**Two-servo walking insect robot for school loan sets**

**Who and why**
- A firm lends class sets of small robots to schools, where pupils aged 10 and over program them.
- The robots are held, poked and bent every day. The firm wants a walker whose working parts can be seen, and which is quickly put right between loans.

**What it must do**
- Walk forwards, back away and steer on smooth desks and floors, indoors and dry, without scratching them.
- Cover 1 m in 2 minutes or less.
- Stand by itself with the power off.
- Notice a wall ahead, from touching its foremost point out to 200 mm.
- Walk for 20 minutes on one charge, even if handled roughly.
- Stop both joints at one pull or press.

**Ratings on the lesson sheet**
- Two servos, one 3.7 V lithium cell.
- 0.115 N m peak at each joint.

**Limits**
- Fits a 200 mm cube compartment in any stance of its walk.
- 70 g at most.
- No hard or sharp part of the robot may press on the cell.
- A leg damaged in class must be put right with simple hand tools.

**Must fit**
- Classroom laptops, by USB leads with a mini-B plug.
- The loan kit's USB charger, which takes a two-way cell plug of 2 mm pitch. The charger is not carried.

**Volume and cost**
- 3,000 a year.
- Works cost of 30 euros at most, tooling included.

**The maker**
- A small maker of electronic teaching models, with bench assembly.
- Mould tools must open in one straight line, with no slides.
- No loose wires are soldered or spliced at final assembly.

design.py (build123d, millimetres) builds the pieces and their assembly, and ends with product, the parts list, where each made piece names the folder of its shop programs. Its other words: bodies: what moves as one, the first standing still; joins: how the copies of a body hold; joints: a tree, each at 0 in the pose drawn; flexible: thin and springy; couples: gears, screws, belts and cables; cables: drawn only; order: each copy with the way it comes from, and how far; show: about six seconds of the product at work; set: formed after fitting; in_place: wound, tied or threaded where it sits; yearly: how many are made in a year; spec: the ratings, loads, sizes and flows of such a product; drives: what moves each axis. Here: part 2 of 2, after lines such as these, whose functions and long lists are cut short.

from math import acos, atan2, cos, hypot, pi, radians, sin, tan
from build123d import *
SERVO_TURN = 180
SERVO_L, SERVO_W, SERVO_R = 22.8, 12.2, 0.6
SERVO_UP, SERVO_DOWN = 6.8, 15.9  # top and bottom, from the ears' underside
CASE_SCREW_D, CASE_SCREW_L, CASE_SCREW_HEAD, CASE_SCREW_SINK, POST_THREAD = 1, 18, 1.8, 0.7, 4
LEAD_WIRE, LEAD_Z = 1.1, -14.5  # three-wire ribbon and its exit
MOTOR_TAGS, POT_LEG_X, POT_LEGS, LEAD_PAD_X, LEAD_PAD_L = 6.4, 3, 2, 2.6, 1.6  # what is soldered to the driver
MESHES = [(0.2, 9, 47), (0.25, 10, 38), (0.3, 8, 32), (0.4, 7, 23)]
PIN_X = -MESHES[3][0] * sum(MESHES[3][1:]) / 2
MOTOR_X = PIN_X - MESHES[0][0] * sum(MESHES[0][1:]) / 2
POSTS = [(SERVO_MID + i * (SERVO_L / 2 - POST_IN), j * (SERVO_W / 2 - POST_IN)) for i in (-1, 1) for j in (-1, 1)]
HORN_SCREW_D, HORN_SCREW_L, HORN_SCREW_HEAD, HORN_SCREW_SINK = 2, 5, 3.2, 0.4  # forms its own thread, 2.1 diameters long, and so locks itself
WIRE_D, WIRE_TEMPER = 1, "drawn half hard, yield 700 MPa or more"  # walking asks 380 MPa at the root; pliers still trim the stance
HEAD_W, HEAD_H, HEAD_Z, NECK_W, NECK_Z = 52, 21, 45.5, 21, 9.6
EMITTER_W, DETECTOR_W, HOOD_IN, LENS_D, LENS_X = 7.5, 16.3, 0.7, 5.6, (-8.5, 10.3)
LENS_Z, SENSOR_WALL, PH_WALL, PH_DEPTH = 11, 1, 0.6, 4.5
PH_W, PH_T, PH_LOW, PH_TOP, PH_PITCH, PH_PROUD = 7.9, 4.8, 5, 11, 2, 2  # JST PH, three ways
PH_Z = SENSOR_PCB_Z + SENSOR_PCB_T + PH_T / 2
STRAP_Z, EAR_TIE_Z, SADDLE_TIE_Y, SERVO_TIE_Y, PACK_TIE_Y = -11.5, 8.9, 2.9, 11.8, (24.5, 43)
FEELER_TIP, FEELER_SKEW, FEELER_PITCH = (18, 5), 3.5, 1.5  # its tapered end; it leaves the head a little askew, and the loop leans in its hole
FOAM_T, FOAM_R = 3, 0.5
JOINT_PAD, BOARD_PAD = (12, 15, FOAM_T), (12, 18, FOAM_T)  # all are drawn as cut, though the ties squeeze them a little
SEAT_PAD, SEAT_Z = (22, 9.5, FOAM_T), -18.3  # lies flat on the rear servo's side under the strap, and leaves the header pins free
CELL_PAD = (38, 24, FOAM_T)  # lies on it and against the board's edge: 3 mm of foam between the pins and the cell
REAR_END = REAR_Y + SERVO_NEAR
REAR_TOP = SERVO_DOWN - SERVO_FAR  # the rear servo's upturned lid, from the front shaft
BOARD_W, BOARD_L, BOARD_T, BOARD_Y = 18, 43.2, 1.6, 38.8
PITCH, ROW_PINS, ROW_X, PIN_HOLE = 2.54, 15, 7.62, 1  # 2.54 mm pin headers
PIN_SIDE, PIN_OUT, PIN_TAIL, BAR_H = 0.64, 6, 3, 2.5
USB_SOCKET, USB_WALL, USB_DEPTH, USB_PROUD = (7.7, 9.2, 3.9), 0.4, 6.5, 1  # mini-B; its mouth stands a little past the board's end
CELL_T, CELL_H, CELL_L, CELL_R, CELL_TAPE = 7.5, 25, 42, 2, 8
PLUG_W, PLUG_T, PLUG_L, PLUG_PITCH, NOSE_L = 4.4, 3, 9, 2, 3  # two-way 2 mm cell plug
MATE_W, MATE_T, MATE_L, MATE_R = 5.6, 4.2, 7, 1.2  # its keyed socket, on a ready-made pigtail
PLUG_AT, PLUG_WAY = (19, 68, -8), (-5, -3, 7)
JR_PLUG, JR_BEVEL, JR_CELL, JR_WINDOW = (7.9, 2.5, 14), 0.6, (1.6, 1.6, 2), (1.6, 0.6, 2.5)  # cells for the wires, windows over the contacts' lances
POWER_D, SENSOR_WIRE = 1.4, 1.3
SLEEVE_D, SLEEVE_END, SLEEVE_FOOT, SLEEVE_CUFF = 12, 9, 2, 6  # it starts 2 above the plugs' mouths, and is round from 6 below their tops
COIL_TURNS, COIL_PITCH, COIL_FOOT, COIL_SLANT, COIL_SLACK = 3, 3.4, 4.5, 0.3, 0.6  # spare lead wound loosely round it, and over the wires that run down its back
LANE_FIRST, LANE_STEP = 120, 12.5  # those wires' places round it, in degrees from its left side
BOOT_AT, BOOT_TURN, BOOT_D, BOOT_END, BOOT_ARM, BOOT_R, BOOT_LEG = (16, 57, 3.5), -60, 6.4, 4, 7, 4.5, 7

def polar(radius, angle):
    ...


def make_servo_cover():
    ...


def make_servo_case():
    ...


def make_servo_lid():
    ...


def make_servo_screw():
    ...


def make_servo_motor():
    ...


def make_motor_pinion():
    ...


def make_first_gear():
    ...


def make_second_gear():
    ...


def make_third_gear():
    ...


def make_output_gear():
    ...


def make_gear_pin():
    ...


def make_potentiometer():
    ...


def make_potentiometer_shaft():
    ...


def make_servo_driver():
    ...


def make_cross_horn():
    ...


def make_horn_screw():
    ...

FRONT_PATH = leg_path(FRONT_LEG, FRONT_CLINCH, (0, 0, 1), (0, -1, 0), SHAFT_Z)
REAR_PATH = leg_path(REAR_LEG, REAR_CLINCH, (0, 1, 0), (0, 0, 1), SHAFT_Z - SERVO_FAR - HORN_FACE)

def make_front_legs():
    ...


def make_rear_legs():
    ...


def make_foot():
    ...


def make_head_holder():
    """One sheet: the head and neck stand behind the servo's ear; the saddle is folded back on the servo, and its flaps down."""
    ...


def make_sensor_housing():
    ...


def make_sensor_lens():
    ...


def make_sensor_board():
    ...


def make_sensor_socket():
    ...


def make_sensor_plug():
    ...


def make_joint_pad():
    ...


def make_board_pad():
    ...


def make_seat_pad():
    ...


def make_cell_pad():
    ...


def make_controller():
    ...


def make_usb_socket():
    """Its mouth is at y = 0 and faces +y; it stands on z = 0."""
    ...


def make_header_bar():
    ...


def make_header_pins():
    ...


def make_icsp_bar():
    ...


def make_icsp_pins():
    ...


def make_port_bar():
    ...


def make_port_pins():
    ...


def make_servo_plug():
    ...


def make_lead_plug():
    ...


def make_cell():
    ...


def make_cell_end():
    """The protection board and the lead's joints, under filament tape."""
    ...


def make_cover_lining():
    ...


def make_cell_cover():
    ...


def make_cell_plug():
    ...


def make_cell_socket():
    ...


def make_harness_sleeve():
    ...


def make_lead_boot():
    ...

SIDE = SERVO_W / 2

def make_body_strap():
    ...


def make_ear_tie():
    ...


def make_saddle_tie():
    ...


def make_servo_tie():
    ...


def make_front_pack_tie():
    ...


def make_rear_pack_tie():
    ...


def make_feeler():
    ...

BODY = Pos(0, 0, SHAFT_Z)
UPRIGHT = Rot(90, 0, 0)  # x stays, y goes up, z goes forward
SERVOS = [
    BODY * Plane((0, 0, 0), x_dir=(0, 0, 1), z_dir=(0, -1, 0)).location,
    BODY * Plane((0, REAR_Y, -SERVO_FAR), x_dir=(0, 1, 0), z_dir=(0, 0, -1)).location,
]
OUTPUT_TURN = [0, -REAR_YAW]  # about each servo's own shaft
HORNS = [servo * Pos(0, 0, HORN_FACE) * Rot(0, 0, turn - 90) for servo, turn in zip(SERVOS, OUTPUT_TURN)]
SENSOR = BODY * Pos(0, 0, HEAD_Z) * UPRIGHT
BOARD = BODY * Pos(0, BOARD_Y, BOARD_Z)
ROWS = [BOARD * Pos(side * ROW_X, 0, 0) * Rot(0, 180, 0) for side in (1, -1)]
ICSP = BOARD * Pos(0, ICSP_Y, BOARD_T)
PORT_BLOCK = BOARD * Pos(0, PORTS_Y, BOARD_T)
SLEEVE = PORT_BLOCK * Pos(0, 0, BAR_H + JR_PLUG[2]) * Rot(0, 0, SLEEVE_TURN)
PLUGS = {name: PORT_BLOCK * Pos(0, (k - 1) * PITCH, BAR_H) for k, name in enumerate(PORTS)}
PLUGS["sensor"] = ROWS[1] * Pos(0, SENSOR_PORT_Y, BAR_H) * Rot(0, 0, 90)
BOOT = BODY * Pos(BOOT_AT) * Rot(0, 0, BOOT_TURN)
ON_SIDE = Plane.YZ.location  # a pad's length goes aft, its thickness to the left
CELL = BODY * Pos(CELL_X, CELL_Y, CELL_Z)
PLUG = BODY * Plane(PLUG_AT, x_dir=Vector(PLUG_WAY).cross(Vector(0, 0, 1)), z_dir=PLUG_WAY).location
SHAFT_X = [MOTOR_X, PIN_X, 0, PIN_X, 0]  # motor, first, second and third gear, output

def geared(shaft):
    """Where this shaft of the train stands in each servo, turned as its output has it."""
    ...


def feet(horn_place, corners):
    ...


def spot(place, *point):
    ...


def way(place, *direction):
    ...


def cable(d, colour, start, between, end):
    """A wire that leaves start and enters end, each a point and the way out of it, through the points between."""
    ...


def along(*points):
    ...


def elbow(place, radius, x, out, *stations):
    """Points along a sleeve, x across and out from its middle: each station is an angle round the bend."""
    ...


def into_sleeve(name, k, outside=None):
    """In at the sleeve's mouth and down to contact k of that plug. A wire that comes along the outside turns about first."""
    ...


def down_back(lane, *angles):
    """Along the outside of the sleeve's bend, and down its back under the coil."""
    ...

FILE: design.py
def through_boot(x):
    return elbow(BOOT, BOOT_R, x, 0.3, (90, BOOT_ARM), *[(angle, 0) for angle in (90, 60, 30, 0)], (0, -BOOT_LEG))


def plug_end(name, k):
    """Contact k of that plug; the supply is the middle one."""
    return spot(PLUGS[name], k * PITCH, 0, JR_PLUG[2] - JR_CELL[2]), way(PLUGS[name], 0, 0, 1)


def servo_end(n, k):
    return spot(SERVOS[n], LEAD_PAD_X + LEAD_PAD_L / 2, k * LEAD_WIRE, LEAD_Z), way(SERVOS[n], 1, 0, 0)


def sensor_end(k):
    return spot(SENSOR, k * PH_PITCH, PH_TOP + PH_PROUD - 1, PH_Z), Vector(0, 0, 1)


def ribbon(k, points):
    """Wire k (-1, 0, 1) of a flat lead through points, each with the direction in which its wires lie side by side."""
    return [spot(BODY, *p) + Vector(across).normalized() * (k * LEAD_WIRE) for p, across in points]


def coil(k):
    """Wire k of the rear servo's spare lead, wound up the sleeve from its right side. The turns hang slack behind at the foot, and in front at the top."""
    middle, steps, points = polar(POWER_D / 2, radians(LANE_FIRST + 2 * LANE_STEP)), 8 * COIL_TURNS, []
    for i in range(steps + 1):
        x, y, _ = polar((SLEEVE_D + LEAD_WIRE + POWER_D) / 2 + 0.1, pi + 2 * pi * COIL_TURNS * i / steps)
        y *= 1 + COIL_SLACK * (i / steps if y < 0 else (1 - i / steps) / 2)
        points.append(spot(SLEEVE, middle.X + x, middle.Y + y, COIL_FOOT - JR_PLUG[2] + COIL_PITCH * COIL_TURNS * i / steps + COIL_SLANT * y + k * LEAD_WIRE))
    return points


RIBBON = [(-1, "brown"), (0, "red"), (1, "orange")]
FRONT_LEAD = [((0, 14.5, 9), (-1, 0, 0)), ((-2, 12.5, 23), (-1, 0, 0)), ((4.5, 13, 40), (-1, 0, 0)), ((9.5, 14.5, 53), (-1, 0, 0)), ((10.7, 15, 65.5), (-1, 0, 0)), ((9.9, 15, 74.5), (-1, 1, 0)),
              ((4.6, 15, 77.2), (0, 1, 0)), ((-0.5, 14, 75), (0, 1, 0)), ((-2.8, 14, 68), (1, 2, 0)), ((-1.5, 12.5, 56), (1, 0, 0)), ((-5.5, 9.5, 39), (1, 0, 0)), ((-7, 13, 28), (1, 0, 0))]
REAR_LEAD = [((0, 44, -2.2), (1, 0, 0)), ((0, 51, -3.5), (1, 0, 0)), ((-1.5, 58, -7.5), (1, 0, 1)), ((-7.5, 61, -10), (0, 0, 1)), ((-13.5, 56.5, -7.5), (0, 1, 2)), ((-14, 50, 1), (0, 1, 1)), ((-10, 44.5, 9), (0, 1, 2))]
RED_ARCH = along((-3, -5.5, 75), (-2.5, -3.5, 90), (0, 2, 99), (3.5, 9, 101), (8, 21, 93), (11.5, 31, 78), (12, 33, 64), (5.5, 27.5, 51.5), (-2.5, 29, 40))
BLACK_ARCH = along((-1, -5, 75), (-1.3, -1.5, 90), (1.2, 4.5, 97.5), (6, 12, 100), (10, 24, 94), (13.5, 34, 82), (14, 36.5, 67), (7.5, 30, 51), (-0.5, 30, 40.5))
YELLOW_ARCH = along((0.8, -5.5, 75), (0, -3.5, 90), (2, 1.5, 100), (6.5, 10, 103), (12, 23, 96), (15.5, 33, 84), (16, 36, 69), (9.3, 32, 50), (1, 31, 40.5))
YELLOW_SLACK = along((0, 48, 9.8), (4, 52.5, 10.3), (5.3, 57.5, 11.3), (2.5, 62, 11.8), (-2.5, 62.3, 12), (-5.3, 58, 12.3), (-3.5, 53, 12.8), (1.5, 51.3, 13), (6, 54, 12.5), (7, 59, 15.3), (7, 64, 17.5),
                     (7.5, 68, 13.5), (8.5, 69.5, 5), (7.5, 67.5, -6), (4, 60, -17))  # it passes beside the USB plug's way


def under_board(k):
    """Wire k of the sensor's lead, across under the board and up into its plug."""
    end = plug_end("sensor", k)[0]
    return [end + Vector(x, 0, z) for x, z in ((5, -7.5), (0, -2.5))]


CABLES = [
    # the sensor's lead arches over the head and runs down the sleeve's back; its supply goes on through the boot
    cable(SENSOR_WIRE, "red", sensor_end(-1), RED_ARCH + down_back(2, 40, 20) + along((-2, 46, 9)) + through_boot(-0.7) + along((11.5, 55.5, -13)) + under_board(0), plug_end("sensor", 0)),
    cable(SENSOR_WIRE, "black", sensor_end(0), BLACK_ARCH + down_back(1, 40, 20) + along((0, 46, 9.7)) + through_boot(0.7) + along((13, 56.5, -13)) + under_board(1), plug_end("sensor", 1)),
    cable(SENSOR_WIRE, "yellow", sensor_end(1), YELLOW_ARCH + down_back(0, 40, 20) + YELLOW_SLACK + under_board(-1), plug_end("sensor", -1)),
    # the front servo's lead stands in a loop behind the head, and the rear servo's is wound round the sleeve
    *[cable(LEAD_WIRE, colour, servo_end(0, k), ribbon(k, FRONT_LEAD) + into_sleeve("front", k), plug_end("front", k)) for k, colour in RIBBON],
    *[cable(LEAD_WIRE, colour, servo_end(1, k), ribbon(k, REAR_LEAD) + coil(k) + into_sleeve("rear", k, (-11, k * LEAD_WIRE - 1)), plug_end("rear", k)) for k, colour in RIBBON],
    # the cell's lead curls up to its plug; the socket's two black wires go forward over the board, up the sleeve's back and in at its mouth
    *[cable(POWER_D, colour, (spot(CELL, CELL_T / 2 + k * 0.8, CELL_L, 2 - CELL_H / 2), Vector(0, 1, -1)),
            along((16.8 + k * 0.8, 57, -26.5), (18.5 + k * 0.7, 63.5 - k * 0.5, -28.5 - k * 0.5), (20.5 + k * 0.7, 68.8 - k * 0.3, -22.5), (21.2 + k * 0.7, 69.3 - k * 0.6, -14)),
            (spot(PLUG, -k * PLUG_PITCH / 2, 0, 0), -Vector(PLUG_WAY))) for k, colour in ((-1, "black"), (1, "red"))],
    *[cable(POWER_D, "black", (spot(PLUG, (k - 0.5) * PLUG_PITCH, 0, PLUG_L + MATE_L), Vector(PLUG_WAY)),
            along((6.5 - k, 59 + k, 8.7), (1 - k, 53.5 + k, 9.2), (-3.5 - k, 47, 9.2)) + down_back(3 + k, 90, 60, 30)[::-1] + into_sleeve("cell", -k, (-11.5 - k, 4 - 1.5 * k)), plug_end("cell", -k)) for k in (0, 1)],
]

if __name__ == "__main__":
    cover, case, lid, case_screw = make_servo_cover(), make_servo_case(), make_servo_lid(), make_servo_screw()
    motor, pinion, gear_pin, driver = make_servo_motor(), make_motor_pinion(), make_gear_pin(), make_servo_driver()
    first, second, third, output = make_first_gear(), make_second_gear(), make_third_gear(), make_output_gear()
    pot, pot_shaft, horn, horn_screw, foot = make_potentiometer(), make_potentiometer_shaft(), make_cross_horn(), make_horn_screw(), make_foot()
    lens, feeler, bar, pins = make_sensor_lens(), make_feeler(), make_header_bar(), make_header_pins()
    servo_plug, lead_plug = make_servo_plug(), make_lead_plug()
    assembly = Compound(children=[
        *[servo * case for servo in SERVOS],  # Servo case
        *[servo * cover for servo in SERVOS],  # Servo cover
        *[servo * lid for servo in SERVOS],  # Servo lid
        *[servo * Pos(x, y, CASE_SCREW_SINK - SERVO_DOWN) * Rot(180, 0, 0) * case_screw for servo in SERVOS for x, y in POSTS],  # Servo screw
        *[servo * Pos(MOTOR_X, 0, 0) * motor for servo in SERVOS],  # Servo motor
        *[servo * Pos(PIN_X, 0, 0) * gear_pin for servo in SERVOS],  # Gear pin
        *[servo * pot for servo in SERVOS],  # Potentiometer
        *[servo * driver for servo in SERVOS],  # Servo driver
        *[place * pinion for place in geared(0)],  # Motor pinion
        *[place * first for place in geared(1)],  # First gear
        *[place * second for place in geared(2)],  # Second gear
        *[place * third for place in geared(3)],  # Third gear
        *[place * output for place in geared(4)],  # Output gear
        *[place * pot_shaft for place in geared(4)],  # Potentiometer shaft
        *[place * horn for place in HORNS],  # Cross horn
        *[place * Pos(0, 0, -HORN_SCREW_SINK) * horn_screw for place in HORNS],  # Horn screw
        HORNS[0] * make_front_legs(),  # Front legs-1
        HORNS[1] * make_rear_legs(),  # Rear legs-1
        *[place * foot for place in feet(HORNS[0], FRONT_PATH[0]) + feet(HORNS[1], REAR_PATH[0])],  # Foot
        BODY * Pos(0, SERVO_DOWN + FOAM_T, REAR_TOP - SERVO_DOWN / 2) * UPRIGHT * make_joint_pad(),  # Joint pad-1
        BODY * Pos(0, 0, STRAP_Z) * make_body_strap(),  # Body strap-1
        BODY * Pos(0, SERVO_TIE_Y, 0) * UPRIGHT * make_servo_tie(),  # Servo tie-1
        BODY * make_head_holder(),  # Head holder-1
        BODY * Pos(0, SADDLE_TIE_Y, 0) * UPRIGHT * make_saddle_tie(),  # Saddle tie-1
        BODY * Pos(0, 0, EAR_TIE_Z) * make_ear_tie(),  # Ear tie-1
        SENSOR * make_sensor_housing(),  # Sensor housing-1
        *[SENSOR * Pos(x, 0, LENS_Z) * lens for x in LENS_X],  # Sensor lens
        SENSOR * make_sensor_board(),  # Sensor board-1
        SENSOR * make_sensor_socket(),  # Sensor socket-1
        SENSOR * make_sensor_plug(),  # Sensor plug-1
        *[BODY * Pos(0, 0, HEAD_Z) * Rot(-FEELER_PITCH, turn, 0) * feeler for turn in (0, 180)],  # Feeler
        BODY * Pos(0, REAR_END - SERVO_R - BOARD_PAD[1] / 2, REAR_TOP) * make_board_pad(),  # Board pad-1
        BOARD * make_controller(),  # Controller-1
        BOARD * Pos(0, BOARD_L / 2 + USB_PROUD, BOARD_T) * make_usb_socket(),  # USB socket-1
        *[place * bar for place in ROWS],  # Header bar
        *[place * pins for place in ROWS],  # Header pins
        ICSP * make_icsp_bar(),  # ICSP bar-1
        ICSP * make_icsp_pins(),  # ICSP pins-1
        PORT_BLOCK * make_port_bar(),  # Port bar-1
        PORT_BLOCK * make_port_pins(),  # Port pins-1
        BODY * Pos(SIDE, REAR_END - SERVO_L / 2, SEAT_Z) * ON_SIDE * make_seat_pad(),  # Seat pad-1
        CELL * Pos(-CELL_PAD[2], CELL_L / 2, (CELL_H - CELL_PAD[1]) / 2) * ON_SIDE * make_cell_pad(),  # Cell pad-1
        CELL * make_cell(),  # Cell-1
        CELL * make_cell_end(),  # Cell end-1
        CELL * make_cover_lining(),  # Cover lining-1
        CELL * make_cell_cover(),  # Cell cover-1
        BODY * Pos(0, PACK_TIE_Y[0], 0) * UPRIGHT * make_front_pack_tie(),  # Front pack tie-1
        BODY * Pos(0, PACK_TIE_Y[1], 0) * UPRIGHT * make_rear_pack_tie(),  # Rear pack tie-1
        PLUG * make_cell_plug(),  # Cell plug-1
        PLUG * make_cell_socket(),  # Cell socket-1
        *[PLUGS[name] * servo_plug for name in ("front", "rear")],  # Servo plug
        *[PLUGS[name] * lead_plug for name in ("cell", "sensor")],  # Lead plug
        SLEEVE * make_harness_sleeve(),  # Harness sleeve-1
        BOOT * make_lead_boot(),  # Lead boot-1
    ])

SERVO = "hobby servo SG90, 9 g, plastic gears, 3 to 6 V, 0.15 N m at 4.8 V, 0.7 A"
RANGER = "infrared distance sensor GP2Y0A41, 40 to 300 mm, 5 V 12 mA"
LIPO = "lithium polymer pouch cell 752540, 3.7 V, 600 mAh, with protection board and plug"
ROW_HEADER, ICSP_HEADER = "pin header 1x15, 2.54 mm pitch, straight", "programming header, 6 pins in two rows, 2.54 mm pitch"
PORT_HEADER = "pin header 3x3, 2.54 mm pitch, straight, 3 A"
ROW_COPIES, PORT_COPIES, PAIRS = ["Header pins-1", "Header pins-2"], ["Servo plug-1", "Servo plug-2", "Lead plug-1"], ["front", "rear"]
AXES = ["front roll", "rear yaw"]
TRAIN = ["Motor pinion", "First gear", "Second gear", "Third gear", "Output gear"]
SERVO_BLUE = "translucent #1a25b0 plastic"
STALL = 0.115
ROLL, SWING, LONG_SWING = 10, 20, 46  # more roll tucks the standing foot under the body, and no rear foot lifts
STEP_SECONDS = 0.5  # the program eases each move over the whole step


def bought(name, material, finish, grams, **more):
    return {"bought": name, "material": material, "finish": finish, "grams": grams, **more}


def thread(male, d, pitch, start, end):
    return {"male": male, "d": d, "pitch": pitch, "from": start, "to": end}


def servo_copies(n):
    names = ["Servo case", "Servo cover", "Servo lid", "Servo motor", "Gear pin", "Potentiometer", "Potentiometer shaft", "Servo driver", *TRAIN]
    return [f"{name}-{n}" for name in names] + [f"Servo screw-{4 * n - k}" for k in range(4)]


def gear(n, shaft):
    """The joint and the body of one shaft in servo n's train."""
    return AXES[n] if shaft == 4 else f"{PAIRS[n]} {TRAIN[shaft].lower()}"


def hinge(n, shaft):
    return {"name": gear(n, shaft), "type": "hinge", "on": "body", "at": list(spot(SERVOS[n], SHAFT_X[shaft], 0, 0)), "axis": list(way(SERVOS[n], 0, 0, 1))}


def step_to(roll, yaw, seconds=STEP_SECONDS):
    """A positive roll lowers the right front foot; a positive yaw, from the servo's centre, swings the left rear foot forward."""
    return {"move": {"front roll": roll, "rear yaw": yaw - OUTPUT_TURN[1]}, "seconds": seconds}


def stride(swing):
    """A longer swing takes longer in proportion, so that it does not throw the body over its left feet."""
    seconds = STEP_SECONDS * swing / SWING
    return [step_to(-ROLL, -swing), step_to(-ROLL, swing, seconds), step_to(ROLL, swing), step_to(ROLL, -swing, seconds)]


product = {
    "name": "Two-servo walking",
    "yearly": 3000,
    "pieces": {
        "Front legs": {"folder": "front_legs", "material": "stainless steel 304", "temper": WIRE_TEMPER, "finish": "stainless steel", "flexible": True},
        "Rear legs": {"folder": "rear_legs", "material": "stainless steel 304", "temper": WIRE_TEMPER, "finish": "stainless steel", "flexible": True},
        "Cross horn": {"folder": "cross_horn", "material": "acetal (POM)", "finish": "white plastic", "set": True},
        "Foot": {"folder": "foot", "material": "rubber NR", "finish": "black rubber"},
        "Head holder": {"folder": "head_holder", "material": "ABS", "finish": "white plastic"},
        "Joint pad": {"folder": "joint_pad", "material": "foam", "finish": "black foam"},
        "Board pad": {"folder": "board_pad", "material": "foam", "finish": "black foam"},
        "Seat pad": {"folder": "seat_pad", "material": "foam", "finish": "black foam"},
        "Cell pad": {"folder": "cell_pad", "material": "foam", "finish": "black foam"},
        "Cover lining": {"folder": "cover_lining", "material": "foam", "finish": "black foam"},
        "Cell cover": {"folder": "cell_cover", "material": "ABS", "finish": "white plastic"},
        "Controller": {"folder": "controller", "material": "FR4", "finish": "#16204a plastic"},
        "Servo case": bought(SERVO, "polycarbonate", SERVO_BLUE, 1.2),
        "Servo cover": bought(SERVO, "polycarbonate", SERVO_BLUE, 1.2, threads=[thread(False, CASE_SCREW_D, 0.25, [x, y, 0], [x, y, POST_THREAD]) for x, y in POSTS]),
        "Servo lid": bought(SERVO, "polycarbonate", SERVO_BLUE, 0.45),
        "Servo screw": bought(SERVO, "steel", "nickel steel", 0.12, threads=[thread(True, CASE_SCREW_D, 0.25, [0, 0, 0], [0, 0, -CASE_SCREW_L])]),
        "Servo motor": bought(SERVO, "steel", "zinc steel", 3.6),
        "Motor pinion": bought(SERVO, "brass", "brass", 0.12),
        "First gear": bought(SERVO, "pom", "white plastic", 0.1),
        "Second gear": bought(SERVO, "pom", "white plastic", 0.13),
        "Third gear": bought(SERVO, "pom", "white plastic", 0.18),
        "Output gear": bought(SERVO, "pom", "white plastic", 0.37),
        "Gear pin": bought(SERVO, "steel", "steel", 0.12),
        "Potentiometer": bought(SERVO, "phenolic", "black plastic", 0.45),
        "Potentiometer shaft": bought(SERVO, "brass", "brass", 0.15),
        "Servo driver": bought(SERVO, "circuit board", "green plastic", 0.45),
        "Horn screw": bought("self-tapping horn screw 2 x 5, pan head, cross recess", "steel", "nickel steel", 0.15, threads=[thread(True, HORN_SCREW_D, -0.6, [0, 0, 0], [0, 0, -HORN_SCREW_L])]),
        "Sensor housing": bought(RANGER, "conductive abs", "black plastic", 2.2),
        "Sensor lens": bought(RANGER, "acrylic", "#0c0a10 plastic", 0.05),
        "Sensor board": bought(RANGER, "circuit board", "#c9b66a plastic", 1.1),
        "Sensor socket": bought(RANGER, "pa66", "white plastic", 0.2),
        "Sensor plug": bought("plug JST PHR-3, 2 mm pitch, 2 A", "pa66", "white plastic", 0.2),
        "Header bar": bought(ROW_HEADER, "pbt, glass-filled", "black plastic", 0.3),
        "Header pins": bought(ROW_HEADER, "brass, tinned", "tin", 0.6),
        "ICSP bar": bought(ICSP_HEADER, "pbt, glass-filled", "black plastic", 0.12),
        "ICSP pins": bought(ICSP_HEADER, "brass, tinned", "tin", 0.24),
        "Port bar": bought(PORT_HEADER, "pbt, glass-filled", "black plastic", 0.18),
        "Port pins": bought(PORT_HEADER, "brass, tinned", "tin", 0.36),
        "USB socket": bought("USB mini-B socket, surface-mounted", "steel", "nickel steel", 0.7),
        "Servo plug": bought("three-way servo plug JR, as it comes on the lead, 2.54 mm pitch, 3 A", "pa66", "black plastic", 0.4),
        "Lead plug": bought("three-way plug, crimped on a ready-made lead, 2.54 mm pitch, 3 A", "pa66", "black plastic", 0.4),
        "Cell": bought(LIPO, "foil pouch, lithium polymer", "#d5d9d8 plastic", 14.5),
        "Cell end": bought(LIPO, "circuit board under filament tape", "#c3c9c8 plastic", 1.3),
        "Cell plug": bought(LIPO, "pa66", "white plastic", 0.2),
        "Cell socket": bought("two-way socket, 2 mm pitch, 2 A, in heat-shrink", "pa66", "black plastic", 0.25),
        "Harness sleeve": bought("heat-shrink tube 12.7 mm, 2 : 1", "polyolefin", "black plastic", 0.5, flexible=True),
        "Lead boot": bought("heat-shrink tube 6.4 mm, 2 : 1", "polyolefin", "black plastic", 0.2, flexible=True),
        "Body strap": bought("cable tie 3.6 x 200, nylon, 180 N", "pa66", "natural white nylon", 0.6, flexible=True),
        **{name: bought("cable tie 2.5 x 160, nylon, 80 N", "pa66", "natural white nylon", 0.3, flexible=True) for name in ("Servo tie", "Front pack tie", "Rear pack tie")},
        **{name: bought("cable tie 1.8 x 100, nylon, blue", "pa66", "#1e7df0 plastic", 0.17, flexible=True) for name in ("Feeler", "Ear tie", "Saddle tie")},
    },
    "bodies": {
        "body": ["Servo case-1"],
        "front pair": ["Output gear-1", "Potentiometer shaft-1", "Cross horn-1", "Horn screw-1", "Front legs-1", "Foot-1", "Foot-2"],
        "rear pair": ["Output gear-2", "Potentiometer shaft-2", "Cross horn-2", "Horn screw-2", "Rear legs-1", "Foot-3", "Foot-4"],
        **{gear(n, shaft): [f"{TRAIN[shaft]}-{n + 1}"] for n in range(2) for shaft in range(4)},
    },
    "joins": [
        ["Joint pad-1", "Servo lid-1", "glue"], ["Joint pad-1", "Servo case-2", "glue"],  # the pads' own adhesive
        ["Board pad-1", "Servo lid-2", "glue"], ["Board pad-1", "Controller-1", "glue"],
        ["Seat pad-1", "Servo case-2", "glue"], ["Seat pad-1", "Cell pad-1", "glue"], ["Cell pad-1", "Cell-1", "glue"],
        ["Body strap-1", "Servo cover-1", "tie"], ["Body strap-1", "Servo case-2", "tie"],
        ["Servo tie-1", "Servo case-1", "tie"],
        ["Saddle tie-1", "Servo case-1", "tie"], ["Saddle tie-1", "Head holder-1", "tie"],
        ["Ear tie-1", "Servo cover-1", "tie"], ["Ear tie-1", "Head holder-1", "tie"],
        *[[f"Feeler-{n}", other, "tie"] for n in (1, 2) for other in ("Sensor housing-1", "Head holder-1")],
        ["Cover lining-1", "Cell cover-1", "glue"],
        *[[name, other, "tie"] for name in ("Front pack tie-1", "Rear pack tie-1") for other in ("Cell cover-1", "Header pins-2", "Servo cover-2")],
        *[[name, "Controller-1", "solder"] for name in (*ROW_COPIES, "ICSP pins-1", "Port pins-1", "USB socket-1")],
        ["ICSP bar-1", "ICSP pins-1", "press"], ["Port bar-1", "Port pins-1", "press"], *[[f"Header bar-{n}", name, "press"] for n, name in enumerate(ROW_COPIES, 1)],
        # plugs hold by their sprung contacts
        ["Sensor plug-1", "Sensor socket-1", "press"], ["Cell plug-1", "Cell socket-1", "press"], ["Lead plug-2", "Header pins-2", "press"],
        *[[name, "Port pins-1", "press"] for name in PORT_COPIES],
        ["Cross horn-1", "Front legs-1", "stake"], ["Cross horn-2", "Rear legs-1", "stake"],  # both slots are heat-staked shut on the wire
        *[[f"Foot-{n}", "Front legs-1" if n < 3 else "Rear legs-1", "press"] for n in range(1, 5)],
    ],
    "joints": [
        *[{**hinge(n, 4), "moves": f"{PAIRS[n]} pair", "range": [-SERVO_TURN / 2 - turn, SERVO_TURN / 2 - turn]} for n, turn in enumerate(OUTPUT_TURN)],
        *[{**hinge(n, shaft), "moves": gear(n, shaft)} for n in range(2) for shaft in range(4)],
    ],
    "couples": [
        {"follows": gear(n, shaft), "drive": gear(n, shaft + 1), "ratio": -MESHES[shaft][2] / MESHES[shaft][1], "between": [f"{TRAIN[shaft]}-{n + 1}", f"{TRAIN[shaft + 1]}-{n + 1}"]}
        for n in range(2) for shaft in (3, 2, 1, 0)
    ],
    "drives": [{"joint": AXES[n], "by": [f"Servo case-{n + 1}", f"Output gear-{n + 1}"], "rated": round(STALL / 3, 3), "peak": STALL, "speed": 385, "brake": False} for n in range(2)],
    "cables": CABLES,
    "order": [
        {"put": servo_copies(2)},
        {"put": ["Joint pad-1"], "from": [0, -1, 0], "travel": 20},
        {"put": servo_copies(1), "from": [0, -1, 0], "travel": 30},
        {"put": ["Body strap-1"], "in_place": "tied"},
        {"put": ["Servo tie-1"], "in_place": "tied"},
        {"put": ["Head holder-1"], "from": [0, 0, 1], "travel": 40},
        {"put": ["Saddle tie-1"], "in_place": "tied"},
        {"put": ["Ear tie-1"], "in_place": "tied"},
        {"put": ["Board pad-1"], "from": [0, 0, 1], "travel": 30},
        {"group": "controller", "steps": [
            {"put": ["Controller-1"]},
            *[{"put": [f"Header bar-{n}", name], "from": [0, 0, -1], "travel": 10} for n, name in enumerate(ROW_COPIES, 1)],
            *[{"put": [f"{name} bar-1", f"{name} pins-1"], "from": [0, 0, 1], "travel": 10} for name in ("ICSP", "Port")],
            {"put": ["USB socket-1"], "from": [0, 0, 1], "travel": 10},
        ]},
        {"put": ["@controller"], "from": [0, 0, 1], "travel": 70},
        {"put": ["Seat pad-1"], "from": [1, 0, 0], "travel": 20},
        {"put": ["Cell pad-1"], "from": [1, 0, 0], "travel": 20},
        {"put": ["Cell-1", "Cell end-1", "Cell plug-1"], "from": [1, 0, 0], "travel": 30},
        {"group": "cover", "steps": [
            {"put": ["Cell cover-1"]},
            {"put": ["Cover lining-1"], "from": [-1, 0, 0], "travel": 12},
        ]},
        {"put": ["@cover"], "from": [1, 0, 0], "travel": 30},
        {"put": ["Front pack tie-1", "Rear pack tie-1"], "in_place": "tied"},
        *[{"put": [name], "from": [0, 0, 1], "travel": PIN_OUT + 2} for name in PORT_COPIES],
        {"put": ["Harness sleeve-1"], "from": [0, 0, 1], "travel": JR_PLUG[2]},  # it is slid down the leads, and shrunk; drawn shrunk
        {"put": ["Lead boot-1"], "from": [0, 1, 1], "travel": 15},  # it comes on the sensor's lead
        {"put": ["Lead plug-2"], "from": [0, 0, -1], "travel": PIN_OUT + 2},
        {"group": "sensor", "steps": [  # it is plugged in the hand, so that the neck takes none of the push
            {"put": ["Sensor housing-1", "Sensor lens-1", "Sensor lens-2", "Sensor board-1", "Sensor socket-1"]},
            {"put": ["Sensor plug-1"], "from": [0, 0, 1], "travel": 15},
        ]},
        {"put": ["@sensor"], "from": [0, -1, 0], "travel": 30},
        {"put": ["Feeler-1", "Feeler-2"], "in_place": "tied"},
        *[step for n, (horn_copy, wire, corners) in enumerate([("Cross horn-1", "Front legs-1", FRONT_PATH[0]), ("Cross horn-2", "Rear legs-1", REAR_PATH[0])]) for step in (
            {"group": f"{PAIRS[n]} legs", "steps": [
                {"put": [horn_copy]},
                {"put": [wire], "from": list(way(HORNS[n], 0, -1, 0)), "travel": 14},  # sideways into the open slots, which are then staked
                *[{"put": [f"Foot-{2 * n + k}"], "from": list(way(place, 0, 0, -1)), "travel": 12} for k, place in enumerate(feet(HORNS[n], corners), 1)],
            ]},
            {"put": [f"@{PAIRS[n]} legs"], "from": list(way(SERVOS[n], 0, 0, 1)), "travel": 15},
            {"put": [f"Horn screw-{n + 1}"], "from": list(way(SERVOS[n], 0, 0, 1)), "travel": 10},
        )],
        {"put": ["Cell socket-1"], "from": list(way(PLUG, 0, 0, 1)), "travel": 10},
    ],
    "show": [*stride(SWING), *stride(SWING), *stride(LONG_SWING)[:3], step_to(ROLL, OUTPUT_TURN[1]), step_to(0, OUTPUT_TURN[1])],
    "spec": {"grams": 60, "volts": 3.7, "loads": [{"joint": axis, "newton_metres": STALL} for axis in AXES]},
}
